Hello,

We rent robotics teaching sets to schools and science fairs. We'd like to add an open-source bionic hand: a desktop robotic left hand, standing upright on a turning base, with five digits that curl one by one. Pupils should be able to see how it works. We need about 400 a year.

It should stand between 350 and 450 mm tall, so the back row can see it, and weigh no more than 1.7 kg. Nothing on it, moving or fixed, may reach outside a 280 mm circle round the turning axis. It must hold a light object of 0.2 kg, open or close in half a second, and turn through at least 240 degrees.

Our sets run indoors in the dry, up to six hours a day in term time, and pupils are rough. They will hold a finger while it moves, and that must damage nothing. They will also push on the palm with about 10 N; the hand should survive that and stay upright on a bare desk. When a finger does break, our technician must be able to replace it with hand tools.

It has to run from our 8.4 V, 25 W adapters, which have a 5.5 x 2.1 mm plug, and take commands from a computer, a phone or a gamepad. One switch must stop all movement. Our lessons use a ranging module (board 45 x 21 mm, two 16 mm eyes 26 mm apart), a sound sensor, an infrared sensor and an audio player with a speaker. All of them must ride on the base, with the ranging eyes facing forwards.

We understand that you are a sheet-cutting shop, that no moulds or dies will be made for this, and that your people assemble by hand at the bench.

Kind regards

The designer's answer:

**What the hand must resist**

Three cases set the sizes. The first is the grip. A 0.2 kg object weighs 2 N. Pressed against the palm at 1.25 N per fingertip, with friction of 0.4 on both faces, it is held by 2 x 0.4 x 5 = 4 N, twice its weight. The second is a pupil blocking a finger. The third is 10 N on the palm, about 245 mm above the desk, which is 2.45 N m at the feet.

**Where the motors go**

One motor per joint would mean fifteen. I use one per digit and couple its three joints with links that pupils can follow by eye.

Motors at the knuckles don't fit: a metal-geared bus servo is 41 mm deep along its shaft, and the knuckles are about 21 mm apart across the palm. The four finger servos therefore sit in the forearm. In one row they would be 80 mm wide with their 20 mm horns touching. Laid as a pinwheel they fit a forearm 68 mm wide. The thumb's servo passes through the palm.

Cords could carry the motion up, but they only pull, so every finger would need a return spring or a second cord, and regular tightening. Push rods with ball links work both ways.

**A finger that curls from one rod**

The rod pushes a lever behind the knuckle. An S-shaped link from the palm bends the middle joint, and a bowed link bends the end joint. The knuckle turns 41.5°, the middle joint 82° and the end joint 56°, about 180° together. The S-link reaches its dead point at 53° of knuckle, so the stroke ends well before it, where the tip comes to the palm cover. All four fingers share their segments and links.

The segments are 4 mm acrylic. Six hours a day would wear screws running in plastic, so the knuckles turn on brass bushes and the outer joints on brass sleeves, in reamed bores with 0.08 mm of play. The links are 1.5 mm stainless steel.

**Keeping a blocked finger whole**

The servo stalls at 1.47 N m. On a 7 mm crank, 33° from square at the end of its swing, that is 1.47 / 0.00585 = 251 N, and the little finger's 2 mm rod buckles at about 118 N. Each digit's horn is therefore a servo saver. A finger's holds 0.3 N m and opens at 0.35, which limits the rod to 65 N, its slight lean included. The ring finger's rod spans 139 mm between balls. At 2 mm it would buckle at 78 N, so it is 2.5 mm between its ends and buckles near 190 N.

The grip is weakest with the finger open. In the index finger, whose rod leans most, the knuckle then gets 0.3 x 9.5 / 6.2 = 0.46 N m. The tip moves about 280 mm per radian of knuckle, so it presses with 1.6 N, against the 1.25 needed.

**Closing the path of the thrust**

Four blocked fingers lift the palm with up to 4 x 65 = 260 N while pushing their servos down. A lone palm plate would bend forward, because the rods push some 20 mm behind it. One root plate of each finger therefore has a wing that reaches the back cover, and two 3 mm aluminium ribs tie that cover to the palm plate. Under the wrist, a 2 mm aluminium plate joins the tops of the finger servos to those ribs.

**A turntable that doesn't hang on its servo**

Mounted straight on the base servo, the hand would put about 1.8 N m of tilt on a 5.9 mm spline when pushed. A 70 x 90 x 10 ball bearing takes weight and tilt instead. Two discs clamp its inner ring and two tiers its outer ring, and the screw shanks centre both.

The servo drives through a pin 20 mm off the axis, in a radial slot that lets it float 1.5 mm each way, so the two axes need not line up. Bringing about 0.9 kg at 50 mm mean radius to 300°/s in 0.1 s takes 0.12 N m. The servo is rated at 0.33 and stalls at 1, which puts 50 N on the pin.

**Sheet, bar and what they ask of the shape**

At 400 a year without moulds, nearly everything is flat. The structure is laser-cut black cast acrylic: 5 mm in the base, 4 mm in the forearm and palm, 3 mm in covers and finger roots. Plates meet at right angles by tabs, with screws drawing on nuts in slots, so nothing is glued or melted in. Running bores are reamed after cutting. The acrylic is bought gauged to 0.2 mm, because the joints are stacks of sheets and washers.

The links are laser-cut, reamed and tumbled. The servo plate and the sensor bracket are cut and then bent, bushes and sleeves are turned, and four rods are threaded wire. The ring finger's is turned down at its ends from bar.

Servos, savers, bearing, ball links, pillars, modules and feet are bought.

**Power and leads**

With every saver open and the base servo stalled, the fingers draw 4 x 0.4 A, the thumb 0.25 A and the 5 V converter 1.1 A. That is 2.95 A, or 24.8 W. Each bus port has a 0.5 A resettable fuse, which a stalled servo at 1.5 A trips. The power switch cuts every servo. The controller has USB, a radio module and a socket for a gamepad's receiver.

Five bus leads rise behind the base servo and twist on the turning axis, tied on both sides of the twist. The controller's 8.4 V, 5 V and 3.3 V ports can't accept each other's plugs.

**Building and mending it**

The base is built first, then the tiers and bearing, the forearm from its front plate backward, the wrist with palm and ribs, and last the digits, each pinned together on the bench. The thumb goes in from the front, the fingers from behind. The back cover with the thumb's servo, the palm cover and the forearm's rear plate close it.

To replace a finger, the technician takes off the palm cover, undoes the thumb's ball link, and takes off the back cover and the forearm's rear plate. Then he frees the rod from its horn, unpins the S-link and removes four root screws.

**Check against the brief**

- Height 350 to 450 mm: met, 400 mm.
- Mass 1.7 kg: met, 1.49 kg.
- 280 mm circle: met. The thumb's knuckle is 43 mm from the axis and the thumb is 84 mm long, so it stays within 127 mm; the base's tail reaches 118 mm.
- Holding 0.2 kg: met on paper, with 1.6 N at the weakest point of the stroke. Friction is to be tested.
- Half a second: met unloaded. The thumb's 80° at 375°/s takes 0.21 s, a finger's 66.5° takes 0.18 s.
- Turning 240°: met, 270°.
- Blocked finger: met for the rods, 65 N against 118 N. With all four blocked I estimate 28 MPa at one corner of a palm cut-out. Cast acrylic breaks near 70, but can craze well below that under repeated load; if it does here, the corner needs a wider radius or the palm a thicker sheet. That is still to be tested, and so is the servos' heat when held for long. Missed for a finger held while the base turns: the base servo has no saver, and its 1 N m stall puts 1 / 0.018 = 56 N on the open middle finger's tip, enough to snap it sideways. Before release its horn must become a saver too, opening below what a finger bears sideways but above what a turn takes: 0.12 N m to start, plus the drag of the bearing's seals and the leads. Whether that leaves room between the two has to be worked out and tried. The model still has a plain horn there.
- 10 N on the palm, strength: to be tested.
- 10 N on the palm, staying upright: met on paper while the feet grip. With its mass near the axis, the hand's weight alone resists 14.6 N x 102 mm = 1.5 N m over the rear feet, against 2.45. Over the front feet, 44 mm out, 2.6 N would tip it. Even at 1.7 kg plain feet would have to stand 147 mm out, beyond the circle. The feet are therefore 20 mm suction cups, pressed down on the desk. They have to hold the 2.45 - 14.6 x 0.044 = 1.8 N m that the weight leaves over. On the two rear feet, 146 mm behind the front ones, that is 1.8 / 0.146 = 12 N, or 6 N each. A cup is 16 mm wide inside, so at half a vacuum it holds 201 mm² x 0.05 N/mm² = 10 N. How long the cups grip a school desk is to be tested before release. Until then somebody must hold the base.
- Adapter: its plug fits the 5.5 x 2.1 mm jack, but the power isn't shown to suffice. Steady loads come to 24.8 of 25 W on estimated currents, which have to be measured. A starting servo can briefly draw its stall current, so five at once could ask 5 x 1.5 = 7.5 A of an adapter that gives 3. The controller must therefore stagger or ramp their starts, and with so little to spare, the peaks that remain are to be tested.
- Commands and stop switch: provided for, but not yet shown to work. The switch stands on the controller, behind the turntable, with the adapter's jack and the sockets for a computer and a gamepad's receiver. The controller's chips aren't drawn yet; its circuit must be completed and the switch and all three ways of command tried before release.
- Lesson modules: met. The 45 x 21 mm ranging module looks forwards through two 16.3 mm holes 26 mm apart, and the sound sensor, infrared sensor, audio player and speaker are screwed to the bottom plate.
- Six hours a day: to be tested, above all the leads, which twist 135° each way.
- Replacing a finger with hand tools: to be tested. Everything is screwed, but whether one finger comes out past its neighbours must be tried.
- 400 a year without moulds or dies: met. The many small screws make assembly slow, and its time is not costed.

Two limits remain. The thumb closes below the fingertips, so the hand grips against its palm and can't pinch. And acrylic chips when dropped; a broken piece is cut again from the published drawing.

design.py (build123d, millimetres) builds the pieces and their assembly, and ends with product, the parts list, where each made piece names the folder of its shop programs. Its other words: bodies: what moves as one, the first standing still; joins: how the copies of a body hold; joints: a tree, each at 0 in the pose drawn; loops: pins that close a linkage; cables: drawn only; order: each copy with the way it comes from, and how far; show: about six seconds of the product at work; yearly: how many are made in a year; spec: the ratings, loads, sizes and flows of such a product; drives: what moves each axis; tools: tool points with their payload. Part 1 of 3:

FILE: design.py
"""Open-source bionic left hand of laser-cut acrylic, on a turntable base: five digits on bus servos, one base servo."""
import math
from collections import defaultdict

from build123d import *


# ---------------------------------------------------------------- stock and standard parts
HEAVY, THICK, THIN, STRIP = 5, 4, 3, 1.5  # acrylic for the base, for the hand, for covers and roots; stainless strip
GAUGE = 0.2  # the acrylic is bought gauged to this, either way
SLOT_PLAY, TAB_LEAD = 0.3, 0.5  # of a tab in its slot; the chamfer of its corners
PITCH = {2: 0.4, 2.5: 0.45, 3: 0.5, 4: 0.7}
CLEAR = {2: 2.4, 2.5: 2.9, 3: 3.6, 4: 4.3}
PAN_HEAD = {2: (4, 1.6), 2.5: (5, 2.1), 3: (5.6, 2.4), 4: (8, 3.1)}  # ISO 7045: across, high
TRUSS_HEAD = (6.9, 1.9)  # JIS B 1111, M3
NUT = {2: (4, 1.6), 2.5: (5, 2), 3: (5.5, 2.4), 4: (7, 3.2)}  # ISO 4032: across flats, high
NUT_RING = {2: 0.6, 2.5: 0.75, 3: 1.6}  # ISO 10511: the nylon ring's height
SLEEVE_NUT = {2: (3, 2.5, 5.5, 0.5), 3: (4, 3.5, 8, 0.8)}  # barrel across and long, flat head across flats and high
NUT_HOLE = {d: sizes[0] + 0.1 for d, sizes in SLEEVE_NUT.items()}
PIN_WASHER, BALL_WASHER, PIVOT_WASHER = (2.2, 5, 0.3), (2.7, 8, 0.8), (3.2, 10, 1)  # bore, outside, thick
LINK_SPACER = (2.2, 5, 1)  # seats a shoulder screw, and lifts a bowed link over the pivot's nut
POST_FLATS = {2: 4, 3: 5.5, 4: 6}
POST_THREAD, POST_STUD = 12, {3: 8, 4: 10}
T_SLOT_NUT, T_SLOT_DEPTH = 3, 6.8  # from the plate's edge to the nut, and to the end of the screw's slot

# ---------------------------------------------------------------- base
FOOT_D, FOOT_NECK_D, FOOT_H, FOOT_STUD = 20, 10, 8, 10  # suction cups, on M4 studs
BASE_HALF, BASE_SIDE, BASE_FRONT = 73, 31, -76
TAIL_HALF, TAIL_ROOT, TAIL_END = 36, 68, 112
FEET = [(44, -44), (-44, -44), (16, TAIL_END - 10), (-16, TAIL_END - 10)]
FEET += [(58, 32), (-58, 32)]  # against tipping sideways
SPARE_HOLES = [(s * x, y) for s in (1, -1) for x in (57.5, 67.5) for y in (-12.5, -22.5)]  # for optional sensors
SPARE_SLOT_Y, SPARE_SLOT = -71.5, (17, 3.6)
LOW_POST, LONG_POST, SHORT_POST, FOREARM_POST = 10, 30, 12, 10
TIER_FLATS = 112
BEARING_BORE, BEARING_D, BEARING_W, BEARING_RING = 70, 90, 10, 2.8  # 6814-2RS
TIER_BORE, DISC_D = 84, 78
TIER_SCREW_R = BEARING_D / 2 + 2.05  # the M4 shanks centre the outer ring
DISC_SCREW_R = BEARING_BORE / 2 - 1.55  # the M3 shanks centre the inner ring
FOREARM_POST_ANGLE = 32
RING_SPARE_R, RING_SPARE_ANGLE = 48.5, 29
UPPER_BORE, LOWER_BORE, FLOOR_BORE = 24, 52, 14  # the bus leads rise through these, and twist on the axis
# A pin on the base servo's horn drives a radial slot in a tongue of the lower disc; it floats up and across, so the bearing alone locates the turntable
DOG_R, DOG_D, DOG_L, DOG_PLAY, DOG_FLOAT, TONGUE_W = 20, 6, 6, 0.2, 1.5, 16
BUS_SLOT_Y, BUS_SLOT = 24.5, (14, 10)  # in the servo tier, where the tongue never comes
RANGER_LEAD_SLOT = (-19, -36)
TIER_TIE_Y, FLOOR_TIE_Y, TIE_HALF, TIE_BAND, TIE_HEAD = 44, 15, 2.5, (1, 2.5), 4.5  # hold the bus leads on each side of the twist
WIRE_D, WIRE_PITCH = 1.1, 1.2
BUNDLE_H, BUNDLE_BEND = 5 * WIRE_PITCH, 6.5  # five flat leads, one on another
Z_DECK = FOOT_H + HEAVY
Z_SERVO_TIER = Z_DECK + LOW_POST + LONG_POST
Z_BEARING_TIER = Z_SERVO_TIER + HEAVY + SHORT_POST
Z_BEARING = Z_BEARING_TIER + HEAVY
Z_RING = Z_BEARING + BEARING_W
TURN_RANGE = 270

# ---------------------------------------------------------------- servos: 25-tooth spline, M3 horn screw
SERVO_W, BUS_TORQUE, BUS_SPEED = 20, 1.47, 375  # mm, N m at stall, degrees a second
BASE_TORQUE, BASE_SPEED = 1, 300  # at 5 V
SPLINE_D, SPLINE_TEETH, SPLINE_H, COLLAR_D, COLLAR_H = 5.9, 25, 3.5, 12, 1
HUB_D, HUB_LIFT, HUB_WEB, ARM_T = 9, 1.5, 2, 3  # of every horn; the hub stands clear of the case
BASE_HORN_FACE, SAVER_FACE = 6.5, 9.5  # above the top of the case
# Each digit's horn is a servo saver: it holds up to the first torque, N m, and its spring opens at the second, so a blocked digit never feels the stall.
FINGER_HORN = dict(across=20, crank=7, swing=66.5, holds=0.3, opens=0.35)  # swing: from open to closed
THUMB_HORN = dict(across=16, crank=10, swing=80, holds=0.15, opens=0.2)
CRANK_W, CRANK_THREAD = 6, 5.5
BUS_NOSE, BUS_TAIL, BUS_H = 9.5, 31.5, 41  # case, from the shaft and from its bottom face
BUS_HOLES = [(-13.5, -7.75), (-13.5, 7.75), (-29, -7.75), (-29, 7.75)]  # M2, in the bottom face and in the top
BUS_SOCKET = (-7.5, 8.5)  # along the case, above its bottom; one in each side
IDLER_D, IDLER_STUB_D, WINDOW_D = 10, 5.5, 15
EARED_NOSE, EARED_TAIL, EARED_UP, EARED_DOWN, EAR_T, EAR_SPAN = 10.1, 30.3, 11, 26.7, 2.5, 54.5
EAR_HOLES = [(x, y) for x in (14.65, -34.85) for y in (-5, 5)]  # standard servo: 49.5 x 10

# ---------------------------------------------------------------- forearm; heights from the middle of its floor
Z_FOREARM = Z_RING + HEAVY + FOREARM_POST + THICK / 2
FOREARM_HALF, FOREARM_H, FOREARM_RIM, FOREARM_CORNER = 34, 101, 6, 4
FRONT_Y = -29  # inner face of the front plate
CROSS_POST, CROSS_SPACER = 50, 15
REAR_Y = FRONT_Y + CROSS_POST + CROSS_SPACER
CROSS_POSTS = [(21, 86), (-5, 51), (-21, 16)]
FRONT_TABS, FRONT_TAB_W, FRONT_SCREWS = (-23.25, -7.75, 7.75, 23.25), 8.5, (-15.5, 0, 15.5)
REAR_TABS, REAR_TAB_W = (-21.5, 21.5), 9  # the three cross posts hold the rear plate on them
ARROW = [(0, 93.5), (-5, 88.5), (-1.5, 88.5), (-1.5, 83.5), (1.5, 83.5), (1.5, 88.5), (5, 88.5)]
FLOOR_SIDE = [(FOREARM_HALF, FRONT_Y), (40, -21), (40, 28), (FOREARM_HALF, REAR_Y)]
WRIST_SIDE = [(FOREARM_HALF, FRONT_Y), (41, -20), (41, 26), (39, REAR_Y)]
ROD_NOTCH_W, ROD_NOTCH_Y = 7, 23.5  # open to the rear
THUMB_LEAD_SLOT, PLUG_PASS = (32, -16), (6.5, 12)
REAR_NOTCH = (36, 23)  # a driver reaches the outer horns
REAR_WINDOW_D = 22  # and the inner ones
# The servo plate lies on the finger servos' top faces, and its two ears are screwed to the palm's ribs: together they take the rods' thrust
SERVO_PLATE_T, SERVO_PLATE_BEND, EAR_W, EAR_Y, EAR_END = 2, 2, 12, 20.5, 25
SERVO_PLATE_SIDES = [(-14, 20), (33.5, 20), (33.5, 50), (30, 60), (30, 91), (12, 91), (9, 84), (-6, 84), (-12, 91), (-33.5, 91), (-33.5, 62), (-14, 40)]
POST_PASS_D = 7.5

# ---------------------------------------------------------------- palm; heights from the top of the wrist plate
Z_PALM = Z_FOREARM + FOREARM_H + THICK / 2
PALM_Y = -1  # front face
PALM_LEFT, PALM_RIGHT = [(-41, 11), (-32, 0)], [(32, 0), (41, 28)]
PALM_TOP = 16  # above each knuckle
PALM_TABS, PALM_TAB_W, PALM_SCREWS = (-16, 16), 9, (-26.5, 26.5)
THUMB_WINDOW, PALM_LEAD_SLOT = (9, 51.8), (14, 21)  # the thumb servo's window from and to, and a way for its plug beside it
# The rods push behind the palm. A wing on each finger's root carries that to the back cover, and two ribs take it down to the servo plate
RIB_X, RIB_DEPTH, RIB_TAB_W = 21, 35, 6
RIB_OUTLINE = [(0, 0), (29, 0), (32, 5), (RIB_DEPTH, 5), (RIB_DEPTH, 24), (20, 24), (10, 36), (0, 36)]  # low at the back, where the thumb servo's plug is
RIB_FRONT_TAB, RIB_FRONT_SCREW, RIB_REAR_TAB, RIB_REAR_SCREW = 30.5, 15.3, 19, 10.5
COVER_POST, COVER_POSTS = 25, [(-30, 43), (29.5, 32)]
COVER_HOLES, COVER_HOLE_D = [(-29, 51), (-9, 66), (11, 57.5), (29.5, 43.5)], 5
COVER_OUTLINE = [(-37, 56, 2), (-37, 36, 4), (-22, 17, 14), (-9, 12.5, 12), (2, 16, 10), (12, 10.5, 8), (23, 10.5, 6), (38.5, 33, 3), (38.5, 49, 2),
                 (31, 53.5, 4), (22, 55, 7), (17, 65, 7), (-15, 75.5, 3), (-20, 62.5, 6), (-29, 62, 4)]  # corners and their radii
BACK_OUTLINE = [(-38, 52), (-38, 20), (-26, 5), (25, 5), (37, 19), (37, 37), (29, 49), (0, 71), (-11, 71)]  # but for its right edge

# ---------------------------------------------------------------- digits
# A digit's pieces are drawn in its plane: first size backward, second outward, from the piece's own pivot; the third runs along the pivots.
KNUCKLE_Y = 14
FINGERS = {  # knuckle, fan, shoulders of the palm plate, side of the rod; servo shaft, way of its case
    "index": dict(knuckle=(-31.5, 61), fan=-6, shoulders=(10.5, -10), side=-1, shaft=(-23, 81), case=270),  # its S-link passes beside the step to the middle finger
    "middle": dict(knuckle=(-10.7, 77), fan=-2, shoulders=(10, -10), side=-1, shaft=(-3, 70.5), case=0),
    "ring": dict(knuckle=(10.7, 69), fan=2, shoulders=(10, -7), side=1, shaft=(3, 31.5), case=180),
    "little": dict(knuckle=(30.5, 54), fan=6, shoulders=(10, -5), side=1, shaft=(23, 42.5), case=270),
}
FINGER = dict(pip=(6, 45), dip=(-3, 39), tip=(-6.5, 28), lever=(9.5, -5.5), ear=(-2.5, 45), pin=(0.7, -14), tail=(5.3, -10.1), stop=(-2, 25.7), anchor=(-24, 10.5))
THUMB = dict(pip=(1, 31), dip=(-3, 28), tip=(-10.5, 18), lever=(-8.5, 7.5), ear=(-7, 31), pin=(-8.5, 2), tail=(5.7, -10), stop=(-1.6, 14.8), anchor=(11.5, 3))
THUMB_KNUCKLE, THUMB_Y, THUMB_FAN = (-40, 19), -16.5, -79
THUMB_SHAFT, THUMB_CASE = (1, 20), 90
KNUCKLE_BOSS, THUMB_BOSS, JOINT_BOSS, TAIL_BOSS, PIN_BOSS, LEVER_BOSS = 5.5, 4.3, 6.5, 4.2, 3.5, 4.5
HEEL = (-7.9, -10, 3)  # of a finger: it meets the palm plate when the finger is open
JOINT_GAP = 1.3  # between two segments
ROOT_GAP, ROOT_TAB_W, ROOT_TAB_PITCH = THICK + 2 * (JOINT_GAP + THICK - THIN), 6.5, 14.5  # the lug's outer face lies level with the middle segment's
ROOT_SCREWS = (3.25, -12)  # the first lies between the two tabs
ROOT_HIGH, ROOT_LOW = 15.5, -17
WING_TOP, WING_SCREW, WING_TAB, WING_TAB_W = -2, -7, -14, 6  # at the back cover
THUMB_ROOT_SCREW, THUMB_ROOT_END = -13.5, -25.5
LINK_W, LINK_EYE_D, LINK_BORE = 4.5, 6, 3
FINGER_S_BENDS, THUMB_S_BENDS = [(8.5, 3.5, -7.5), (22, 14.5, 7.5)], [(-7.5, 5, 7.5), (-12.5, 24, -7.5)]  # centre and radius; + turns left
FINGER_BOW, THUMB_BOW = [(-14.7, 22, 26)], [(-7.7, 16.8, 18)]
RUN_PLAY, SIDE_PLAY, LINK_PLAY = 0.08, 0.3, 0.1  # of a pivot, across and along it; on each side of a link
PIVOT_BORE, SLEEVE_FLANGE_D, SLEEVE_HOLE, SLEEVE_L = 5, 9, 3.1, THICK + SIDE_PLAY  # its flange lies in the joint's gap
KNUCKLE_BORE, BUSH_FLANGE_D, BUSH_HOLE, BUSH_L = 4.5, 9, 2.6, THIN + 0.5  # two bushes are clamped on the first segment, and run in the root plates
BUSH_FLANGE_T = (ROOT_GAP - THICK) / 2 - GAUGE
LEAD_IN, LEVER_HOLE = 0.3, 2.1
SHOULDER_L, SHOULDER_THREAD, SHOULDER_HEAD = STRIP + 2 * LINK_PLAY, 5, (4.5, 1.4)
BALL_D, BALL_NECK_D, BALL_FOOT, BALL_TOP, BALL_FLANGE_T = 5, 3.2, 3, 2.5, 0.6  # M2 ball link; its ball has a flange to stand on
EYE_D, EYE_W, EYE_SHANK_D, EYE_REACH, EYE_THREAD = 7.4, 2.4, 4, 14, 8
ROD_D, ROD_GRIP, ROD_THREAD = 2, 6, 9  # the grip in each eye sets the rod's length
LONG_ROD_D, LONG_ROD_END = 2.5, 10  # the ring finger's is thicker between its ends, against buckling

# ---------------------------------------------------------------- boards and sensors
PCB_T = 1.6
BOARD, BOARD_POST, BOARD_CORNER = (70, 70), 25, 2
BOARD_Y = TAIL_END - BOARD[1] / 2
BOARD_HOLES, BOARD_HOLE_D = [(x, y) for x in (-31, 31) for y in (-6, 31)], 3.2
PLUG_PITCH, PLUG_T, PLUG_IN, PLUG_OUT, PLUG_GRIP, SOCKET_H = 2.5, 4, 4, 3.5, 0.06, 6
SMALL_PLUG = dict(pitch=2, thick=2.5)  # JST PH, where the others are JST XH
SMALL_PORTS = ("base", "radio")  # so the 5 V base servo fits no 8.4 V bus port, and the 3.3 V radio no 5 V port
BUS_PORTS, PORT_PITCH, PORT_Y = ("index", "ring", "middle", "thumb", "little"), 11, -6
SOCKETS = {  # poles, place on the board, turn
    **{name: (3, (k - 2) * PORT_PITCH, PORT_Y, 0) for k, name in enumerate(BUS_PORTS)},
    "base": (3, -29, -17, 0), "infrared": (4, -30.5, 4.5, 90), "ranger": (4, -30.5, 18, 90),
    "sound": (4, 30.5, -17, 90), "audio": (4, 30.5, 10, 90), "radio": (4, 19, 28, 0),
}
FITTINGS = {"Power jack": (-6, 28), "USB socket": (-21, 31.25), "Stop switch": (-6, 11), "6-pin small socket": (14, 16)}  # the last is for a gamepad's receiver
SENSOR_Y, SENSOR_Z = -65, 20.5  # back of the sensor plate; its eyes above the deck
SENSOR_SIDE = [(21, 0), (28, 10), (28, 47), (20, 40)]
RANGER, RANGER_HOLES = (45, 21), [(x, y) for x in (-20.5, 20.5) for y in (-8.5, 8.5)]  # HC-SR04
TRANSDUCER_D, TRANSDUCER_L, TRANSDUCER_PITCH = 16, 12, 26
CRYSTAL_AT, CRYSTAL, HEADER_AT, HEADER = -7, (10, 3.7), 8.5, (10.5, 3)
BRACKET_GAP, BRACKET_HALF, BRACKET_STEM, BRACKET_BAR, BRACKET_FOOT, BRACKET_BEND = 3, 24, 20, 6, 13, STRIP
BRACKET_HOLES = [(-5.5, 8.5), (5.5, 8.5)]
MODULE, MODULE_SPACER, MODULE_HOLE = (32, 14), 3, -4  # the sound and the infrared sensor
MODULES = {"sound": ((25.5, -46.5), -65), "infrared": ((-24, -40), -120)}  # place and turn
MIC_D, MIC_L, DIODE_D, DIODE_L, DIODE_PITCH = 9.7, 5, 5, 8, 7
AUDIO, AUDIO_AT, AUDIO_TURN, AUDIO_POST, AUDIO_HOLES = (36, 24), (47.5, 7), 45, 10, [(15, -9.5), (-15, 9.5)]
SPEAKER, SPEAKER_Y, SPEAKER_HOLES, SPEAKER_EAR_T = (44, 20, 14), BOARD_Y + 10, (-26, 26), 2

UP, DOWN = (Align.CENTER, Align.CENTER, Align.MIN), (Align.CENTER, Align.CENTER, Align.MAX)


# ================================================================ sketch helpers
def polar(r, degrees, centre=(0, 0)):
    return (centre[0] + r * math.cos(math.radians(degrees)), centre[1] + r * math.sin(math.radians(degrees)))


def plus(*points):
    return tuple(map(sum, zip(*points)))


def minus(a, b):
    return tuple(p - q for p, q in zip(a, b))


def both_sides(right):
    """A symmetric outline from its right half."""
    return right + [(-x, y) for x, y in reversed(right)]


def contour(circles):
    """The face within the tangents round circles (x, y, r), counter-clockwise; r < 0 is a hollow, r = 0 a corner."""
    ways = [math.degrees(math.atan2(b[1] - a[1], b[0] - a[0]) - math.acos((a[2] - b[2]) / math.dist(a[:2], b[:2]))) for a, b in zip(circles, circles[1:] + circles[:1])]
    edges = []
    for k, (x, y, r) in enumerate(circles):
        come, go, after = ways[k - 1], ways[k], circles[(k + 1) % len(circles)]
        if r:
            half = come + ((go - come) % 360 if r > 0 else -((come - go) % 360)) / 2
            edges.append(Edge.make_three_point_arc(*(polar(r, way, (x, y)) for way in (come, half, go))))
        edges.append(Edge.make_line(polar(r, go, (x, y)), polar(after[2], go, after[:2])))
    return Face(Wire(edges))


def rounded(corners, radius=None):
    """A polygon with round corners: (x, y, r) each, or one radius for all."""
    with BuildSketch(mode=Mode.PRIVATE) as shape:
        with BuildLine():
            FilletPolyline(*[c[:2] for c in corners], radius=radius or [c[2] for c in corners], close=True)
        make_face()
    face = shape.face()
    return face if face.normal_at().Z > 0 else -face


def t_slot(d, sheet):
    """The cut for a screw and its nut, from a plate's edge at the origin toward +y."""
    flats, high = NUT[d]
    with BuildSketch(mode=Mode.PRIVATE) as cut:
        SlotOverall(2 * T_SLOT_DEPTH, max(d + 0.2, 0.7 * sheet + 0.1), rotation=90)
        with Locations((0, T_SLOT_NUT)):
            Rectangle(flats + 0.1, max(high + SLOT_PLAY, 0.7 * sheet + 0.05), align=(Align.CENTER, Align.MIN))
    return cut.sketch


def tab(wide, long):
    """From a plate's edge at the origin toward -y, with a lead-in."""
    return Face(Wire.make_polygon(both_sides([(wide / 2 - TAB_LEAD, -long), (wide / 2, TAB_LEAD - long), (wide / 2, 0)])))


def flat(x, y, turn=0):
    return Location((x, y, 0), (0, 0, turn))


TIER_SCREWS = [polar(TIER_SCREW_R, a) for a in range(45, 360, 90)]
DISC_SCREWS = [polar(DISC_SCREW_R, a) for a in range(45, 360, 90)]
FOREARM_POSTS = [polar(DISC_SCREW_R, a + s * FOREARM_POST_ANGLE) for a in (0, 180) for s in (1, -1)]
DOG = (0, -DOG_R)
ROOT_U = ROOT_GAP / 2 + THIN / 2  # middle of a root plate, from the digit's plane
ROOT_FACE = PALM_Y + THICK - KNUCKLE_Y  # where a root plate meets the palm plate
THUMB_FACE = PALM_Y - THUMB_Y
BACK_Y = PALM_Y + THICK + RIB_DEPTH
WING_FACE = BACK_Y - KNUCKLE_Y  # where a wing meets the back cover
RIBS = (-RIB_X, RIB_X)
EAR_SCREWS = [(x, EAR_Y) for x in RIBS]
TIE_HOLE_X = TIE_HALF + math.sqrt(CLEAR[3] ** 2 - TIE_BAND[1] ** 2) / 2
BRACKET_Y = SENSOR_Y + PCB_T + BRACKET_GAP


def bus_holes(shaft, case, count=3):
    """The screws that hold a bus servo, as seen from the front: three in its bottom face, two in its top."""
    return [plus(polar(-along, case, shaft), polar(across, case + 90)) for along, across in BUS_HOLES[:count]]


def on_palm(knuckle, fan, across, outward):
    """A digit's point on the palm plate."""
    return plus(polar(across, -fan, knuckle), polar(outward, 90 - fan))


def on_wing(finger, outward):
    """The wing is on the side of the finger that its rod leaves free."""
    return on_palm(finger["knuckle"], finger["fan"], -finger["side"] * ROOT_U, outward)


WING_SCREWS = [on_wing(f, WING_SCREW) for f in FINGERS.values() if f["side"] > 0]


# ================================================================ frames in the product
def upright(y, z):
    """For a plate that faces the front, with its back at y."""
    return Plane(origin=(0, y, z), x_dir=(1, 0, 0), z_dir=(0, -1, 0)).location


def digit_frame(knuckle, y, fan):
    across = polar(1, -fan)
    return Plane(origin=(knuckle[0], y, Z_PALM + knuckle[1]), x_dir=(0, 1, 0), z_dir=(across[0], 0, across[1])).location


def shaft_frame(shaft, y, z, way, angle):
    """On a servo's axis, which points along way * y; x lies at that angle as seen from the front."""
    x = polar(1, angle)
    return Plane(origin=(shaft[0], y, z + shaft[1]), x_dir=(x[0], 0, x[1]), z_dir=(0, way, 0)).location


def point(frame, x=0, y=0, z=0):
    return [round(v, 3) for v in (frame * Pos(x, y, z)).position]


def heading(frame, x=0, y=0, z=1):
    return [round(v, 6) for v in (frame * Pos(x, y, z)).position - frame.position]


FLIP = Rot(180, 0, 0)
DIGITS = {name: dict(sizes=FINGER, saver=FINGER_HORN, frame=digit_frame(f["knuckle"], KNUCKLE_Y, f["fan"]), side=f["side"], closes=[0, -f["side"], 0],
                     servo=shaft_frame(f["shaft"], FRONT_Y, Z_FOREARM, 1, f["case"] + 180),
                     horn=shaft_frame(f["shaft"], FRONT_Y + BUS_H + SAVER_FACE, Z_FOREARM, 1, 90 - f["side"] * (90 + FINGER_HORN["swing"] / 2))) for name, f in FINGERS.items()}
DIGITS["thumb"] = dict(sizes=THUMB, saver=THUMB_HORN, frame=digit_frame(THUMB_KNUCKLE, THUMB_Y, THUMB_FAN), side=-1, closes=[0, -1, 0],
                       servo=shaft_frame(THUMB_SHAFT, BACK_Y, Z_PALM, -1, THUMB_CASE + 180),
                       horn=shaft_frame(THUMB_SHAFT, BACK_Y - BUS_H - SAVER_FACE, Z_PALM, -1, 270 - THUMB_HORN["swing"] / 2))
for digit in DIGITS.values():
    digit["horn ball"] = digit["horn"] * Pos(digit["saver"]["crank"], 0, BALL_FOOT)
    digit["lever ball"] = digit["frame"] * Pos(*digit["sizes"]["lever"]) * Rot(90 - 90 * digit["side"], 0, 0) * Pos(0, 0, THICK / 2 + BALL_WASHER[2] + BALL_FOOT)
    digit["span"] = digit["lever ball"].position - digit["horn ball"].position
ROD_LENGTH = {name: round(digit["span"].length - 2 * (EYE_REACH - ROD_GRIP)) for name, digit in DIGITS.items()}


def rod_x(name, z):
    """Where a finger's rod passes the height z."""
    start, span = DIGITS[name]["horn ball"].position, DIGITS[name]["span"]
    return round(2 * (start.X + span.X * (z - start.Z) / span.Z)) / 2


# ================================================================ base
def make_bottom_plate():
    with BuildPart() as plate:
        with BuildSketch():
            add(rounded(both_sides([(BASE_SIDE, BASE_FRONT), (BASE_HALF, -BASE_SIDE), (BASE_HALF, BASE_SIDE), (TAIL_HALF, TAIL_ROOT), (TAIL_HALF, TAIL_END)]), 1))
            with Locations(*TIER_SCREWS, *FEET):
                Circle(CLEAR[4] / 2, mode=Mode.SUBTRACT)
            with Locations(*SPARE_HOLES, *[(x, BOARD_Y + y) for x, y in BOARD_HOLES], *[(x, BRACKET_Y + y) for x, y in BRACKET_HOLES],
                           *[(x, SPEAKER_Y) for x in SPEAKER_HOLES], *[polar(MODULE_HOLE, turn, at) for at, turn in MODULES.values()]):
                Circle(CLEAR[3] / 2, mode=Mode.SUBTRACT)
            with Locations((0, SPARE_SLOT_Y)):
                SlotOverall(*SPARE_SLOT, mode=Mode.SUBTRACT)
            with Locations(*[flat(*AUDIO_AT, AUDIO_TURN) * Pos(*hole) for hole in AUDIO_HOLES]):
                Circle(CLEAR[2] / 2, mode=Mode.SUBTRACT)
        extrude(amount=HEAVY)
    return plate.part


def tier_blank():
    with BuildSketch(mode=Mode.PRIVATE) as tier:
        RegularPolygon(TIER_FLATS / 2, 8, major_radius=False, rotation=22.5)
        fillet(tier.vertices(), 1)
        with Locations(*TIER_SCREWS):
            Circle(CLEAR[4] / 2, mode=Mode.SUBTRACT)
    return tier.sketch


def make_servo_tier():
    with BuildPart() as tier:
        with BuildSketch():
            add(tier_blank())
            with Locations((0, (EARED_NOSE - EARED_TAIL) / 2)):
                RectangleRounded(SERVO_W + 0.5, EARED_NOSE + EARED_TAIL + 0.5, 1, mode=Mode.SUBTRACT)
            with Locations(*[(y, x) for x, y in EAR_HOLES], (-TIE_HOLE_X, TIER_TIE_Y), (TIE_HOLE_X, TIER_TIE_Y)):
                Circle(CLEAR[3] / 2, mode=Mode.SUBTRACT)
            with Locations(RANGER_LEAD_SLOT, (0, BUS_SLOT_Y)):
                RectangleRounded(*BUS_SLOT, 3, mode=Mode.SUBTRACT)
        extrude(amount=HEAVY)
    return tier.part


def make_bearing_tier():
    with BuildPart() as tier:
        with BuildSketch():
            add(tier_blank())
            Circle(TIER_BORE / 2, mode=Mode.SUBTRACT)
        extrude(amount=HEAVY)
    return tier.part


def make_top_ring():
    with BuildPart() as ring:
        with BuildSketch():
            add(tier_blank())
            Circle(TIER_BORE / 2, mode=Mode.SUBTRACT)
            with PolarLocations(RING_SPARE_R, 2, RING_SPARE_ANGLE):
                Circle(CLEAR[3] / 2, mode=Mode.SUBTRACT)
        extrude(amount=HEAVY)
    return ring.part


def disc_blank(bore):
    with BuildSketch(mode=Mode.PRIVATE) as disc:
        Circle(DISC_D / 2)
        Circle(bore / 2, mode=Mode.SUBTRACT)
        with Locations(*DISC_SCREWS, *FOREARM_POSTS):
            Circle(CLEAR[3] / 2, mode=Mode.SUBTRACT)
    return disc.sketch


def make_lower_disc():
    with BuildPart() as disc:
        with BuildSketch() as outline:
            add(disc_blank(LOWER_BORE))
            with Locations(DOG):
                Circle(TONGUE_W / 2)
                Rectangle(TONGUE_W, TONGUE_W / 2, align=(Align.CENTER, Align.MAX))
            fillet(outline.vertices().filter_by(lambda v: abs(math.hypot(v.X, v.Y) - LOWER_BORE / 2) < 0.01 and v.Y < -DOG_R), 3)
            with Locations(DOG):
                SlotCenterToCenter(2 * DOG_FLOAT, DOG_D + DOG_PLAY, rotation=90, mode=Mode.SUBTRACT)
        extrude(amount=HEAVY)
    return disc.part


def make_upper_disc():
    with BuildPart() as disc:
        extrude(disc_blank(UPPER_BORE), amount=HEAVY)
    return disc.part


def make_sensor_plate():
    with BuildPart() as plate:
        with BuildSketch():
            add(rounded(both_sides(SENSOR_SIDE), 0.8))
            with Locations((0, SENSOR_Z)):
                with GridLocations(TRANSDUCER_PITCH, 0, 2, 1):
                    Circle((TRANSDUCER_D + SLOT_PLAY) / 2, mode=Mode.SUBTRACT)
                with Locations(*RANGER_HOLES):
                    Circle(CLEAR[2] / 2, mode=Mode.SUBTRACT)
                for at, (w, h) in ((CRYSTAL_AT, CRYSTAL), (HEADER_AT, HEADER)):
                    with Locations((0, at)):
                        SlotOverall(w + 0.5, h + 0.5, mode=Mode.SUBTRACT)
        extrude(amount=THIN)
    return plate.part


BRACKET_HOLE_Z = SENSOR_Z + RANGER_HOLES[0][1]


def make_sensor_bracket():
    """The foot lies on z = 0 and points to +y; the upright's front is y = 0."""
    top = BRACKET_HOLE_Z + BRACKET_BAR / 2
    with BuildPart() as bracket:
        with BuildSketch(Plane.YZ) as section:
            Polygon((0, 0), (BRACKET_FOOT, 0), (BRACKET_FOOT, STRIP), (STRIP, STRIP), (STRIP, top), (0, top), align=None)
            fillet(section.vertices().sort_by_distance((0, 0))[0], BRACKET_BEND + STRIP)
            fillet(section.vertices().sort_by_distance((STRIP, STRIP))[0], BRACKET_BEND)
        extrude(amount=BRACKET_STEM / 2, both=True)
        with BuildSketch(Plane.XZ):
            with Locations((0, BRACKET_HOLE_Z)):
                SlotOverall(2 * BRACKET_HALF, BRACKET_BAR)
            with Locations(*[(x, BRACKET_HOLE_Z) for x, _ in RANGER_HOLES[::2]]):
                Circle(CLEAR[2] / 2, mode=Mode.SUBTRACT)
        extrude(amount=-STRIP)
        with Locations(*[(x, y, STRIP) for x, y in BRACKET_HOLES]):
            Hole(CLEAR[3] / 2, STRIP)
    return bracket.part


def make_controller_board():
    with BuildPart() as board:
        with BuildSketch():
            RectangleRounded(*BOARD, BOARD_CORNER)
            with Locations(*BOARD_HOLES):
                Circle(BOARD_HOLE_D / 2, mode=Mode.SUBTRACT)
        extrude(amount=PCB_T)
    return board.part


# ================================================================ forearm
def wall_blank(tabs, tab_w):
    with BuildSketch(mode=Mode.PRIVATE) as wall:
        with Locations((0, FOREARM_H / 2)):
            RectangleRounded(2 * FOREARM_HALF, FOREARM_H + 2 * FOREARM_RIM, FOREARM_CORNER)
        with Locations((0, 0), (0, FOREARM_H)):
            with Locations(*[(x, 0) for x in tabs]):
                Rectangle(tab_w + SLOT_PLAY, THICK + SLOT_PLAY, mode=Mode.SUBTRACT)
        with Locations(*CROSS_POSTS):
            Circle(CLEAR[3] / 2, mode=Mode.SUBTRACT)
    return wall.sketch


def make_forearm_front():
    with BuildPart() as plate:
        with BuildSketch():
            add(wall_blank(FRONT_TABS, FRONT_TAB_W))
            with Locations(*[(x, height) for x in FRONT_SCREWS for height in (0, FOREARM_H)]):
                Circle(CLEAR[2.5] / 2, mode=Mode.SUBTRACT)
            Polygon(*ARROW, align=None, mode=Mode.SUBTRACT)
            for finger in FINGERS.values():
                with Locations(finger["shaft"]):
                    Circle(WINDOW_D / 2, mode=Mode.SUBTRACT)
                with Locations(*bus_holes(finger["shaft"], finger["case"])):
                    Circle(CLEAR[2] / 2, mode=Mode.SUBTRACT)
        extrude(amount=THICK)
    return plate.part


def make_forearm_rear():
    with BuildPart() as plate:
        with BuildSketch():
            add(wall_blank(REAR_TABS, REAR_TAB_W))
            with Locations((-FOREARM_HALF, FINGERS["index"]["shaft"][1] - 2), (FOREARM_HALF, FINGERS["little"]["shaft"][1] - 2)):
                RectangleRounded(*REAR_NOTCH, 3, mode=Mode.SUBTRACT)
            with Locations(plus(FINGERS["middle"]["shaft"], (2, 0)), plus(FINGERS["ring"]["shaft"], (-2, 0))):
                Circle(REAR_WINDOW_D / 2, mode=Mode.SUBTRACT)
        extrude(amount=THICK)
    return plate.part


def shelf_blank(side):
    """A level plate of the forearm, with tabs toward both walls and nut slots toward the front."""
    front_tab, rear_tab, nut_slot = tab(FRONT_TAB_W, THICK), tab(REAR_TAB_W, THICK), t_slot(2.5, THICK)
    with BuildSketch(mode=Mode.PRIVATE) as shelf:
        add(rounded(both_sides(side), 1))
        with Locations(*[(x, FRONT_Y) for x in FRONT_TABS]):
            add(front_tab)
        with Locations(*[flat(x, REAR_Y, 180) for x in REAR_TABS]):
            add(rear_tab)
        with Locations(*[(x, FRONT_Y) for x in FRONT_SCREWS]):
            add(nut_slot, mode=Mode.SUBTRACT)
    return shelf.sketch


def make_forearm_floor():
    with BuildPart() as plate:
        with BuildSketch():
            add(shelf_blank(FLOOR_SIDE))
            with Locations(*FOREARM_POSTS, (-TIE_HOLE_X, FLOOR_TIE_Y), (TIE_HOLE_X, FLOOR_TIE_Y)):
                Circle(CLEAR[3] / 2, mode=Mode.SUBTRACT)
            Circle(FLOOR_BORE / 2, mode=Mode.SUBTRACT)
        extrude(amount=THICK)
    return plate.part


def make_wrist_plate():
    with BuildPart() as plate:
        with BuildSketch():
            add(shelf_blank(WRIST_SIDE))
            with Locations(*[(x, PALM_Y + THICK / 2) for x in PALM_TABS]):
                Rectangle(PALM_TAB_W + SLOT_PLAY, THICK + SLOT_PLAY, mode=Mode.SUBTRACT)
            with Locations(*[(x, PALM_Y + THICK / 2) for x in PALM_SCREWS], *EAR_SCREWS):
                Circle(CLEAR[2.5] / 2, mode=Mode.SUBTRACT)
            with Locations(*[flat(rod_x(name, Z_PALM - THICK), REAR_Y, 90) for name in FINGERS]):
                SlotCenterToCenter(2 * (REAR_Y - ROD_NOTCH_Y), ROD_NOTCH_W, mode=Mode.SUBTRACT)
            with Locations(THUMB_LEAD_SLOT):
                RectangleRounded(*PLUG_PASS, 1.5, mode=Mode.SUBTRACT)
        extrude(amount=THICK)
    return plate.part


SERVO_PLATE_TOP, EAR_REACH = FOREARM_H - THICK / 2, EAR_END - FRONT_Y - BUS_H


def servo_plate_web():
    """As seen from the front, without the ears."""
    with BuildSketch(mode=Mode.PRIVATE) as web:
        add(rounded(SERVO_PLATE_SIDES, 0.9))
        for finger in FINGERS.values():
            with Locations(finger["shaft"]):
                Circle(COLLAR_D / 2 + 0.5, mode=Mode.SUBTRACT)
            with Locations(*bus_holes(finger["shaft"], finger["case"], 2)):
                Circle(CLEAR[2] / 2, mode=Mode.SUBTRACT)
        with Locations(*CROSS_POSTS[:2]):
            Circle(POST_PASS_D / 2, mode=Mode.SUBTRACT)
    return web.sketch


def make_servo_plate():
    """The web's front is z = 0, and the ears are bent toward -z."""
    t, low, top = SERVO_PLATE_T, max(y for _, y in SERVO_PLATE_SIDES), SERVO_PLATE_TOP
    with BuildPart() as plate:
        extrude(servo_plate_web(), amount=t, dir=(0, 0, -1))
        for x, _ in EAR_SCREWS:
            with BuildSketch(Plane.YZ.offset(x)) as ear:
                Polygon((low, 0), (low, -t), (top - t, -t), (top - t, -EAR_REACH), (top, -EAR_REACH), (top, 0), align=None)
                fillet(ear.vertices().sort_by_distance((top, 0))[0], SERVO_PLATE_BEND + t)
                fillet(ear.vertices().sort_by_distance((top - t, -t))[0], SERVO_PLATE_BEND)
            extrude(amount=EAR_W / 2, both=True)
        with Locations(*[Pos(x, top, FRONT_Y + BUS_H - y) * Rot(-90, 0, 0) for x, y in EAR_SCREWS]):
            Hole(CLEAR[2.5] / 2, t)
    return plate.part


# ================================================================ palm
ROOTS = [(f["knuckle"], f["fan"], across, ROOT_SCREWS) for f in FINGERS.values() for across in (-ROOT_U, ROOT_U)]
ROOTS += [(THUMB_KNUCKLE, THUMB_FAN, across, [THUMB_ROOT_SCREW]) for across in (-ROOT_U, ROOT_U)]


def make_palm_plate():
    top = [on_palm(f["knuckle"], f["fan"], across, PALM_TOP) for f in reversed(FINGERS.values()) for across in f["shoulders"]]
    wrist_tab, nut_slot, (low, high) = tab(PALM_TAB_W, THICK), t_slot(2.5, THICK), THUMB_WINDOW
    with BuildPart() as plate:
        with BuildSketch():
            add(rounded(PALM_RIGHT + top + PALM_LEFT, 1))
            with Locations(*[(x, 0) for x in PALM_TABS]):
                add(wrist_tab)
            with Locations(*[(x, 0) for x in PALM_SCREWS]):
                add(nut_slot, mode=Mode.SUBTRACT)
            for knuckle, fan, across, screws in ROOTS:
                with Locations(*[on_palm(knuckle, fan, across, screw) for screw in screws]):
                    Circle(CLEAR[2] / 2, mode=Mode.SUBTRACT)
                with Locations(flat(*on_palm(knuckle, fan, across, screws[0]), -fan)):
                    with GridLocations(0, ROOT_TAB_PITCH, 1, 2):
                        Rectangle(THIN + SLOT_PLAY, ROOT_TAB_W + SLOT_PLAY, mode=Mode.SUBTRACT)
            with Locations((THUMB_SHAFT[0], (low + high) / 2)):
                RectangleRounded(SERVO_W + 2 * SLOT_PLAY, high - low, 1.5, mode=Mode.SUBTRACT)
            with Locations((PALM_LEAD_SLOT[0] - PLUG_PASS[0] / 2, PALM_LEAD_SLOT[1])):
                RectangleRounded(2 * PLUG_PASS[0], PLUG_PASS[1], 2, mode=Mode.SUBTRACT)
            with Locations(*COVER_POSTS):
                Circle(CLEAR[3] / 2, mode=Mode.SUBTRACT)
            with Locations(*[(x, RIB_FRONT_SCREW) for x in RIBS]):
                Circle(CLEAR[2.5] / 2, mode=Mode.SUBTRACT)
            with Locations(*[(x, RIB_FRONT_TAB) for x in RIBS]):
                Rectangle(THIN + SLOT_PLAY, RIB_TAB_W + SLOT_PLAY, mode=Mode.SUBTRACT)
        extrude(amount=THICK)
    return plate.part


def make_palm_rib():
    """Its origin is in the corner between palm plate and wrist plate."""
    front_tab, rear_tab, nut_slot = tab(RIB_TAB_W, THICK), tab(RIB_TAB_W, THIN), t_slot(2.5, THIN)
    with BuildPart() as rib:
        with BuildSketch():
            add(rounded(RIB_OUTLINE, 1))
            with Locations(flat(0, RIB_FRONT_TAB, -90)):
                add(front_tab)
            with Locations(flat(RIB_DEPTH, RIB_REAR_TAB, 90)):
                add(rear_tab)
            with Locations(flat(0, RIB_FRONT_SCREW, -90), flat(RIB_DEPTH, RIB_REAR_SCREW, 90), flat(EAR_Y - PALM_Y - THICK, 0)):
                add(nut_slot, mode=Mode.SUBTRACT)
        extrude(amount=THIN)
    return rib.part


def make_palm_cover():
    with BuildPart() as cover:
        with BuildSketch():
            add(rounded(COVER_OUTLINE))
            with Locations(*COVER_HOLES):
                Circle(COVER_HOLE_D / 2, mode=Mode.SUBTRACT)
            with Locations(*COVER_POSTS):
                Circle(CLEAR[3] / 2, mode=Mode.SUBTRACT)
        extrude(amount=THIN)
    return cover.part


def make_back_cover():
    with BuildPart() as cover:
        with BuildSketch():
            add(rounded(BACK_OUTLINE, 3))
            with Locations(*[(x, RIB_REAR_SCREW) for x in RIBS]):
                Circle(CLEAR[2.5] / 2, mode=Mode.SUBTRACT)
            with Locations(*[(x, RIB_REAR_TAB) for x in RIBS]):
                Rectangle(THIN + SLOT_PLAY, RIB_TAB_W + SLOT_PLAY, mode=Mode.SUBTRACT)
            with Locations(*[flat(*on_wing(f, WING_TAB), -f["fan"]) for f in FINGERS.values()]):
                Rectangle(THIN + SLOT_PLAY, WING_TAB_W + SLOT_PLAY, mode=Mode.SUBTRACT)
            with Locations(THUMB_SHAFT):
                Circle(WINDOW_D / 2, mode=Mode.SUBTRACT)
            with Locations(*bus_holes(THUMB_SHAFT, THUMB_CASE), *WING_SCREWS):
                Circle(CLEAR[2] / 2, mode=Mode.SUBTRACT)
        extrude(amount=THIN)
    return cover.part


# ================================================================ digits
def root(circles, face, way, screws, anchor=None, wing=None):
    """A plate on edge, with the knuckle's reamed bore. Two tabs go through the palm plate, which lies toward way, and each screw draws on a slotted nut."""
    palm_tab, wing_tab, nut_slot = tab(ROOT_TAB_W, THICK), tab(WING_TAB_W, THIN), t_slot(2, THIN)
    with BuildPart() as plate:
        with BuildSketch():
            add(contour(circles))
            with Locations(flat(face, screws[0], 90 * way)):
                with GridLocations(ROOT_TAB_PITCH, 0, 2, 1):
                    add(palm_tab)
            with Locations(*[flat(face, screw, 90 * way) for screw in screws]):
                add(nut_slot, mode=Mode.SUBTRACT)
            Circle(KNUCKLE_BORE / 2, mode=Mode.SUBTRACT)
            if anchor and anchor[0] < face < 0:  # the upper tab goes on in front of the palm
                with Locations(((anchor[0] + face) / 2, anchor[1])):
                    SlotCenterToCenter(face - anchor[0], ROOT_TAB_W)
            if anchor:
                with Locations(anchor):
                    Circle(NUT_HOLE[2] / 2, mode=Mode.SUBTRACT)
            if wing:
                with Locations(flat(WING_FACE, WING_TAB, 90)):
                    add(wing_tab)
            if wing == "screwed":
                with Locations(flat(WING_FACE, WING_SCREW, 90)):
                    add(nut_slot, mode=Mode.SUBTRACT)
        extrude(amount=THIN)
    return plate.part


ROOT_TOP = [(-7, ROOT_HIGH - 2, 2), (ROOT_FACE, ROOT_HIGH, 0)]
ROOT_OUTLINE = [(ROOT_FACE, ROOT_LOW, 0), (-4, ROOT_LOW + 2, 2), (0, 0, KNUCKLE_BOSS), *ROOT_TOP]
WING_OUTLINE = [(ROOT_FACE, ROOT_LOW, 0), (WING_FACE, ROOT_LOW, 0), (WING_FACE, WING_TOP, 0), (9, 7.5, -6), *ROOT_TOP]
THUMB_ROOT_FOOT = [(8, THUMB_ROOT_END + 3, 3), (THUMB_FACE, THUMB_ROOT_END, 0), (THUMB_FACE, 0, 0)]


def make_root_plate():
    return root(ROOT_OUTLINE, ROOT_FACE, -1, ROOT_SCREWS)


def make_winged_lug():
    """A lug anchors the S-link."""
    return root(WING_OUTLINE, ROOT_FACE, -1, ROOT_SCREWS, FINGER["anchor"], "tabbed")


def make_winged_root():
    return root(WING_OUTLINE, ROOT_FACE, -1, ROOT_SCREWS, wing="screwed")


def make_lug_plate():
    return root(ROOT_OUTLINE, ROOT_FACE, -1, ROOT_SCREWS, FINGER["anchor"])


def make_thumb_mount():
    return root([*THUMB_ROOT_FOOT, (0, 0, THUMB_BOSS)], THUMB_FACE, 1, [THUMB_ROOT_SCREW])


def make_thumb_lug():
    return root([*THUMB_ROOT_FOOT, (*THUMB["anchor"], PIN_BOSS), (0, 0, THUMB_BOSS)], THUMB_FACE, 1, [THUMB_ROOT_SCREW], THUMB["anchor"])


def segment(circles, holes):
    """The pivots' bores are reamed, the stop's hole is tapped, and the others are drilled for through screws and their sleeve nuts."""
    with BuildPart() as part:
        with BuildSketch():
            add(contour(circles))
            for at, d in holes:
                with Locations(at):
                    Circle(d / 2, mode=Mode.SUBTRACT)
        extrude(amount=THICK)
    return part.part


def proximal_holes(s):
    return [((0, 0), BUSH_HOLE), (s["lever"], LEVER_HOLE), (s["pip"], NUT_HOLE[3]), (s["ear"], NUT_HOLE[2])]


def middle_holes(s):
    return [((0, 0), PIVOT_BORE), (s["dip"], PIVOT_BORE), (s["pin"], NUT_HOLE[2]), (s["stop"], 2)]


def tip_holes(s):
    return [((0, 0), NUT_HOLE[3]), (s["tail"], NUT_HOLE[2])]


def make_finger_proximal():
    """Bowed backward, so that it passes over the palm plate's edge."""
    s = FINGER
    return segment([HEEL, (*s["lever"], LEVER_BOSS), (-25, 18, 40), (*plus(s["pip"], (0, 4)), JOINT_BOSS), (*s["ear"], PIN_BOSS), (-7, 32, -9), (-12, 19, -15), (0, 0, KNUCKLE_BOSS), (-10, -2.5, -4)],
                   proximal_holes(s))


def make_finger_middle():
    s = FINGER
    return segment([(*s["pin"], 3.8), (-51.5, 12, 60), (*s["dip"], JOINT_BOSS), (-17.5, 28, -10), (-1, 3, 8.5)], middle_holes(s))


def make_finger_tip():
    s = FINGER
    return segment([(*s["tail"], TAIL_BOSS), (-44, 2, 50.5), (*s["tip"], 6), (-14.3, 17, -6.5), (0, 0, JOINT_BOSS)], tip_holes(s))


def make_thumb_proximal():
    s = THUMB
    return segment([(0, 0, KNUCKLE_BOSS), (*s["pip"], JOINT_BOSS), (*s["ear"], PIN_BOSS), (-12.5, 19.5, -7), (*s["lever"], LEVER_BOSS)], proximal_holes(s))


def make_thumb_middle():
    s = THUMB
    return segment([(0, 0, 8), (*s["dip"], JOINT_BOSS), (-17, 17, -10), (*s["pin"], PIN_BOSS)], middle_holes(s))


def make_thumb_tip():
    s = THUMB
    return segment([(*s["tail"], TAIL_BOSS), (-22, -6, 30), (*s["tip"], 5.5), (-16, 7, -6), (0, 0, JOINT_BOSS)], tip_holes(s))


def link(end, bends):
    """A strip from an eye at the origin, round its bends, to an eye at end."""
    half = LINK_W / 2
    with BuildPart() as strip:
        with BuildSketch():
            add(contour([(0, 0, half), *[(x, y, half + r) for x, y, r in bends], (*end, half), *[(x, y, half - r) for x, y, r in reversed(bends)]]))
            with Locations((0, 0), end):
                Circle(LINK_EYE_D / 2)
                Circle(LINK_BORE / 2, mode=Mode.SUBTRACT)
        extrude(amount=STRIP)
    return strip.part


def s_link_end(s):
    return minus(plus(s["pip"], s["pin"]), s["anchor"])


def bowed_link_end(s):
    return minus(plus(s["pip"], s["dip"], s["tail"]), s["ear"])


def make_finger_s_link():
    return link(s_link_end(FINGER), FINGER_S_BENDS)


def make_thumb_s_link():
    return link(s_link_end(THUMB), THUMB_S_BENDS)


def make_finger_bowed_link():
    return link(bowed_link_end(FINGER), FINGER_BOW)


def make_thumb_bowed_link():
    return link(bowed_link_end(THUMB), THUMB_BOW)


def flanged(seat, length, flange_d, flange_t, hole):
    """The flange stands on z = 0, the sleeve points down."""
    with BuildPart() as bush:
        Cylinder(flange_d / 2, flange_t, align=UP)
        Cylinder((seat - RUN_PLAY) / 2, length, align=DOWN)
        chamfer(bush.edges().filter_by(GeomType.CIRCLE).sort_by(Axis.Z)[0], LEAD_IN)
        Hole(hole / 2)
    return bush.part

def make_pivot_sleeve():
    return flanged(PIVOT_BORE, SLEEVE_L, SLEEVE_FLANGE_D, JOINT_GAP, SLEEVE_HOLE)


def make_knuckle_bush():
    return flanged(KNUCKLE_BORE, BUSH_L, BUSH_FLANGE_D, BUSH_FLANGE_T, BUSH_HOLE)


def make_rod(name):
    """Threaded M2 at both ends."""
    with BuildPart() as rod:
        Cylinder(ROD_D / 2, ROD_LENGTH[name], align=UP)
        if name == "ring":  # the longest
            with Locations((0, 0, ROD_LENGTH[name] / 2)):
                Cylinder(LONG_ROD_D / 2, ROD_LENGTH[name] - 2 * LONG_ROD_END)
    return rod.part


# ================================================================ bought parts
def make_screw(d, length, head=None, shoulder=0):
    """Cross-recessed; the head bears on z = 0, or the shoulder does."""
    across, high = head or PAN_HEAD[d]
    with BuildPart() as screw:
        with BuildSketch(Plane.XZ):
            neck = [((LINK_BORE - RUN_PLAY) / 2, 0), ((LINK_BORE - RUN_PLAY) / 2, shoulder)] if shoulder else []
            Polygon((0, -length), (0.38 * d, -length), (d / 2, 0.12 * d - length), (d / 2, 0), *neck, (across / 2, shoulder), (across / 2, shoulder + 0.45 * high),
                    (0.3 * across, shoulder + high), (0, shoulder + high), align=None)
        revolve(axis=Axis.Z)
        with BuildSketch(Plane.XY.offset(shoulder + high)):
            Rectangle(0.55 * across, 0.13 * across)
            Rectangle(0.13 * across, 0.55 * across)
        extrude(amount=-0.55 * high, mode=Mode.SUBTRACT)
    return screw.part


def make_nut(d, nylon=0):
    flats, high = NUT[d]
    with BuildPart() as nut:
        with BuildSketch():
            RegularPolygon(flats / 2, 6, major_radius=False)
        extrude(amount=high)
        if nylon:
            Cylinder(0.46 * flats, high + nylon, align=UP)
        Hole(d / 2)
    return nut.part


def post_depth(length, stud):
    return min(POST_THREAD, length - 3 if stud else length / 2)


def make_post(d, length, stud=False):
    """Stands on z = 0; a stud points down."""
    with BuildPart() as post:
        with BuildSketch():
            RegularPolygon(POST_FLATS[d] / 2, 6, major_radius=False)
        extrude(amount=length)
        with Locations((0, 0, length)):
            Hole(d / 2, post_depth(length, stud))
        if stud:
            Cylinder(d / 2, POST_STUD[d], align=DOWN)
        else:
            Cylinder(d / 2, post_depth(length, stud), align=UP, mode=Mode.SUBTRACT)
    return post.part


def make_tube(bore, outside, length):
    with BuildPart() as tube:
        Cylinder(outside / 2, length, align=UP)
        Hole(bore / 2)
    return tube.part


def make_sleeve_nut(d):
    """The flat head bears on z = 0, the barrel points down."""
    across, length, flats, high = SLEEVE_NUT[d]
    with BuildPart() as nut:
        with BuildSketch():
            RegularPolygon(flats / 2, 6, major_radius=False)
        extrude(amount=high)
        Cylinder(across / 2, length, align=DOWN)
        Hole(d / 2)
    return nut.part


def make_cable_tie(sheet):
    """Drawn closed through a sheet, whose bare face is z = 0, and round the leads on its other face."""
    thick, wide = TIE_BAND
    high = sheet + BUNDLE_H
    with BuildPart() as tie:
        with BuildSketch(Plane.XZ):
            with Locations((0, high / 2)):
                RectangleRounded(2 * (TIE_HALF + thick), high + 2 * thick, thick)
                Rectangle(2 * TIE_HALF, high, mode=Mode.SUBTRACT)
        extrude(amount=wide / 2, both=True)
        with Locations((TIE_HALF + TIE_HEAD / 2, 0, sheet)):
            Box(TIE_HEAD, TIE_HEAD, 3.5, align=UP)
    return tie.part


def make_foot():
    """A suction cup, whose neck bears on z = 0; its M4 stud points up."""
    lip, neck = FOOT_D / 2, FOOT_NECK_D / 2
    with BuildPart() as foot:
        with BuildSketch(Plane.XZ):
            Polygon((0, 1 - FOOT_H), (lip - 2, -FOOT_H), (lip, -FOOT_H), (lip, 1 - FOOT_H), (neck, -FOOT_H / 2), (neck, 0), (2, 0), (2, FOOT_STUD), (0, FOOT_STUD), align=None)
        revolve(axis=Axis.Z)
    return foot.part


def make_bearing_inner():
    with BuildPart() as ring:
        add(make_tube(BEARING_BORE, BEARING_BORE + 2 * BEARING_RING, BEARING_W))
        chamfer(ring.edges().filter_by(GeomType.CIRCLE).group_by(SortBy.RADIUS)[0], 0.4)
    return ring.part


def make_bearing_outer():
    # With the balls and both seals as one body, set back from the faces
    with BuildPart() as ring:
        add(make_tube(BEARING_D - 2 * BEARING_RING, BEARING_D, BEARING_W))
        chamfer(ring.edges().filter_by(GeomType.CIRCLE).group_by(SortBy.RADIUS)[-1], 0.4)
        add(Pos(0, 0, 0.6) * make_tube(BEARING_BORE + 2 * BEARING_RING + 0.1, BEARING_D - BEARING_RING, BEARING_W - 1.2))
    return ring.part


def spline(play=0):
    return Face(Wire.make_polygon([polar(SPLINE_D / 2 + play - 0.3 * (k % 2), 180 / SPLINE_TEETH * k) for k in range(2 * SPLINE_TEETH)]))


def servo_case(nose, tail, low, top):
    """The three shells of a servo's case, with the collar round its output."""
    with BuildPart(mode=Mode.PRIVATE) as case:
        with BuildSketch(Plane.XY.offset(low)):
            with Locations(((nose - tail) / 2, 0)):
                RectangleRounded(nose + tail, SERVO_W, 1)
        extrude(amount=top - low)
        with BuildSketch(Plane.XY.offset(low + 14), Plane.XY.offset(top - 9)):
            with Locations(((nose - tail) / 2, 0)):
                Rectangle(nose + tail + 1, SERVO_W + 1)
                Rectangle(nose + tail - 0.6, SERVO_W - 0.6, mode=Mode.SUBTRACT)
        extrude(amount=0.3, mode=Mode.SUBTRACT)
        with Locations((0, 0, top)):
            Cylinder(COLLAR_D / 2, COLLAR_H, align=UP)
        with Locations((0, 0, top + COLLAR_H)):
            Hole(SPLINE_D / 2 + 0.05, 6)
    return case.part


def plug_section(poles, grip=0, pitch=PLUG_PITCH, thick=PLUG_T):
    """With the rib that keys it."""
    with BuildSketch(mode=Mode.PRIVATE) as section:
        Rectangle(poles * pitch + 0.5 + grip, thick + grip)
        with Locations((0, thick / 2)):
            Rectangle(2, 1)
    return section.sketch


def bus_socket(side):
    """The mouth of one of a bus servo's two sockets."""
    return Pos(BUS_SOCKET[0], side * SERVO_W / 2, BUS_SOCKET[1]) * Rot(-90 * side, 0, 0)


def make_bus_servo_case():
    with BuildPart() as case:
        add(servo_case(BUS_NOSE, BUS_TAIL, 0, BUS_H))
        Cylinder(IDLER_D / 2, 1, align=DOWN)
        Cylinder(IDLER_STUB_D / 2, 3, align=DOWN)
        Cylinder(1.25, 3, align=DOWN, mode=Mode.SUBTRACT)
        with Locations(*BUS_HOLES):
            Cylinder(1, 7, align=UP, mode=Mode.SUBTRACT)
            with Locations((0, 0, BUS_H)):
                Hole(1, 7)
        for side in (1, -1):
            with BuildSketch(bus_socket(side)):
                add(plug_section(3))
            extrude(amount=-PLUG_IN, mode=Mode.SUBTRACT)
            with BuildSketch(Pos(-21, side * SERVO_W / 2, 21) * Rot(-90 * side, 0, 0)):
                with GridLocations(2.4, 4, 4, 3):
                    Rectangle(1, 2.6)  # vents
            extrude(amount=-1, mode=Mode.SUBTRACT)
    return case.part


def make_base_servo_case():
    """The underside of its ears lies on z = 0."""
    with BuildPart() as case:
        add(servo_case(EARED_NOSE, EARED_TAIL, -EARED_DOWN, EARED_UP))
        with BuildSketch():
            with Locations(((EARED_NOSE - EARED_TAIL) / 2, 0)):
                RectangleRounded(EAR_SPAN, SERVO_W, 1.6)
            with Locations(*EAR_HOLES):
                Circle(2.1, mode=Mode.SUBTRACT)
        extrude(amount=EAR_T)
    return case.part


def make_servo_output():
    """Its origin is in the top of the case."""
    with BuildPart() as output:
        with Locations((0, 0, COLLAR_H)):
            Cylinder(SPLINE_D / 2, 6, align=DOWN)
        with BuildSketch(Plane.XY.offset(COLLAR_H)):
            add(spline())
        extrude(amount=SPLINE_H)
        with Locations((0, 0, COLLAR_H + SPLINE_H)):
            Hole(1.5, 6)
    return output.part


def horn(face, across, cup, crank, thread):
    """An arm on a round cup and a splined hub; its origin is in its outer face."""
    spline_top = COLLAR_H + SPLINE_H - face
    with BuildPart(mode=Mode.PRIVATE) as arm:
        Cylinder(across / 2, cup, align=DOWN)
        Cylinder(HUB_D / 2, face - HUB_LIFT, align=DOWN)
        if crank > across / 2:
            with BuildSketch():
                add(contour([(0, 0, across / 2 - 1), (crank, 0, CRANK_W * thread / 4)]))
            extrude(amount=-ARM_T)
        with BuildSketch(Plane.XY.offset(spline_top)):
            add(spline(0.02))
        extrude(amount=-SPLINE_H, mode=Mode.SUBTRACT)
        Hole(1.6)
        with Locations((0, 0, spline_top + HUB_WEB)):
            Cylinder(3.2, face, align=UP, mode=Mode.SUBTRACT)
        with Locations((crank, 0, 0)):
            Hole(thread / 2, ARM_T if crank > across / 2 else CRANK_THREAD)
    return arm.part


def make_base_horn():
    return horn(BASE_HORN_FACE, 14, ARM_T, DOG_R, 3)


def make_servo_saver(sizes):
    # Its hub drives the cup through a C-spring inside; drawn as one body
    return horn(SAVER_FACE, sizes["across"], SAVER_FACE - 2 * HUB_LIFT, sizes["crank"], 2)


def make_link_ball():
    with BuildPart() as ball:
        Sphere(BALL_D / 2)
        with Locations((0, 0, -BALL_FOOT)):
            Cylinder(BALL_NECK_D / 2, BALL_FOOT + BALL_TOP, align=UP)
            Cylinder(BALL_D / 2, BALL_FLANGE_T, align=UP)
        Hole(1.05)
    return ball.part


def make_link_eye():
    """The shank points along x."""
    with BuildPart() as eye:
        Cylinder(EYE_D / 2, EYE_W)
        with Locations(Pos(EYE_REACH, 0, 0) * Rot(0, 90, 0)):
            Cylinder(EYE_SHANK_D / 2, EYE_THREAD + 1, align=DOWN)
            with Locations((0, 0, -EYE_THREAD - 1)):
                Cone(EYE_W / 2 - 0.1, EYE_SHANK_D / 2, 2, align=DOWN)
            Hole(ROD_D / 2, EYE_THREAD)
        Sphere(BALL_D / 2 + 0.03, mode=Mode.SUBTRACT)
    return eye.part


def make_plug(poles, pitch=PLUG_PITCH, thick=PLUG_T):
    """Its collar bears on z = 0."""
    with BuildPart() as plug:
        with BuildSketch():
            add(plug_section(poles, PLUG_GRIP, pitch, thick))
        extrude(amount=-PLUG_IN)
        Box((poles + 1) * pitch, thick + 1.5, PLUG_OUT, align=UP)
    return plug.part


def make_socket(poles, pitch=PLUG_PITCH, thick=PLUG_T):
    with BuildPart() as socket:
        Box((poles + 1) * pitch, thick + 2, SOCKET_H, align=UP)
        with BuildSketch(Plane.XY.offset(SOCKET_H)):
            add(plug_section(poles, 0, pitch, thick))
        extrude(amount=-PLUG_IN, mode=Mode.SUBTRACT)
    return socket.part
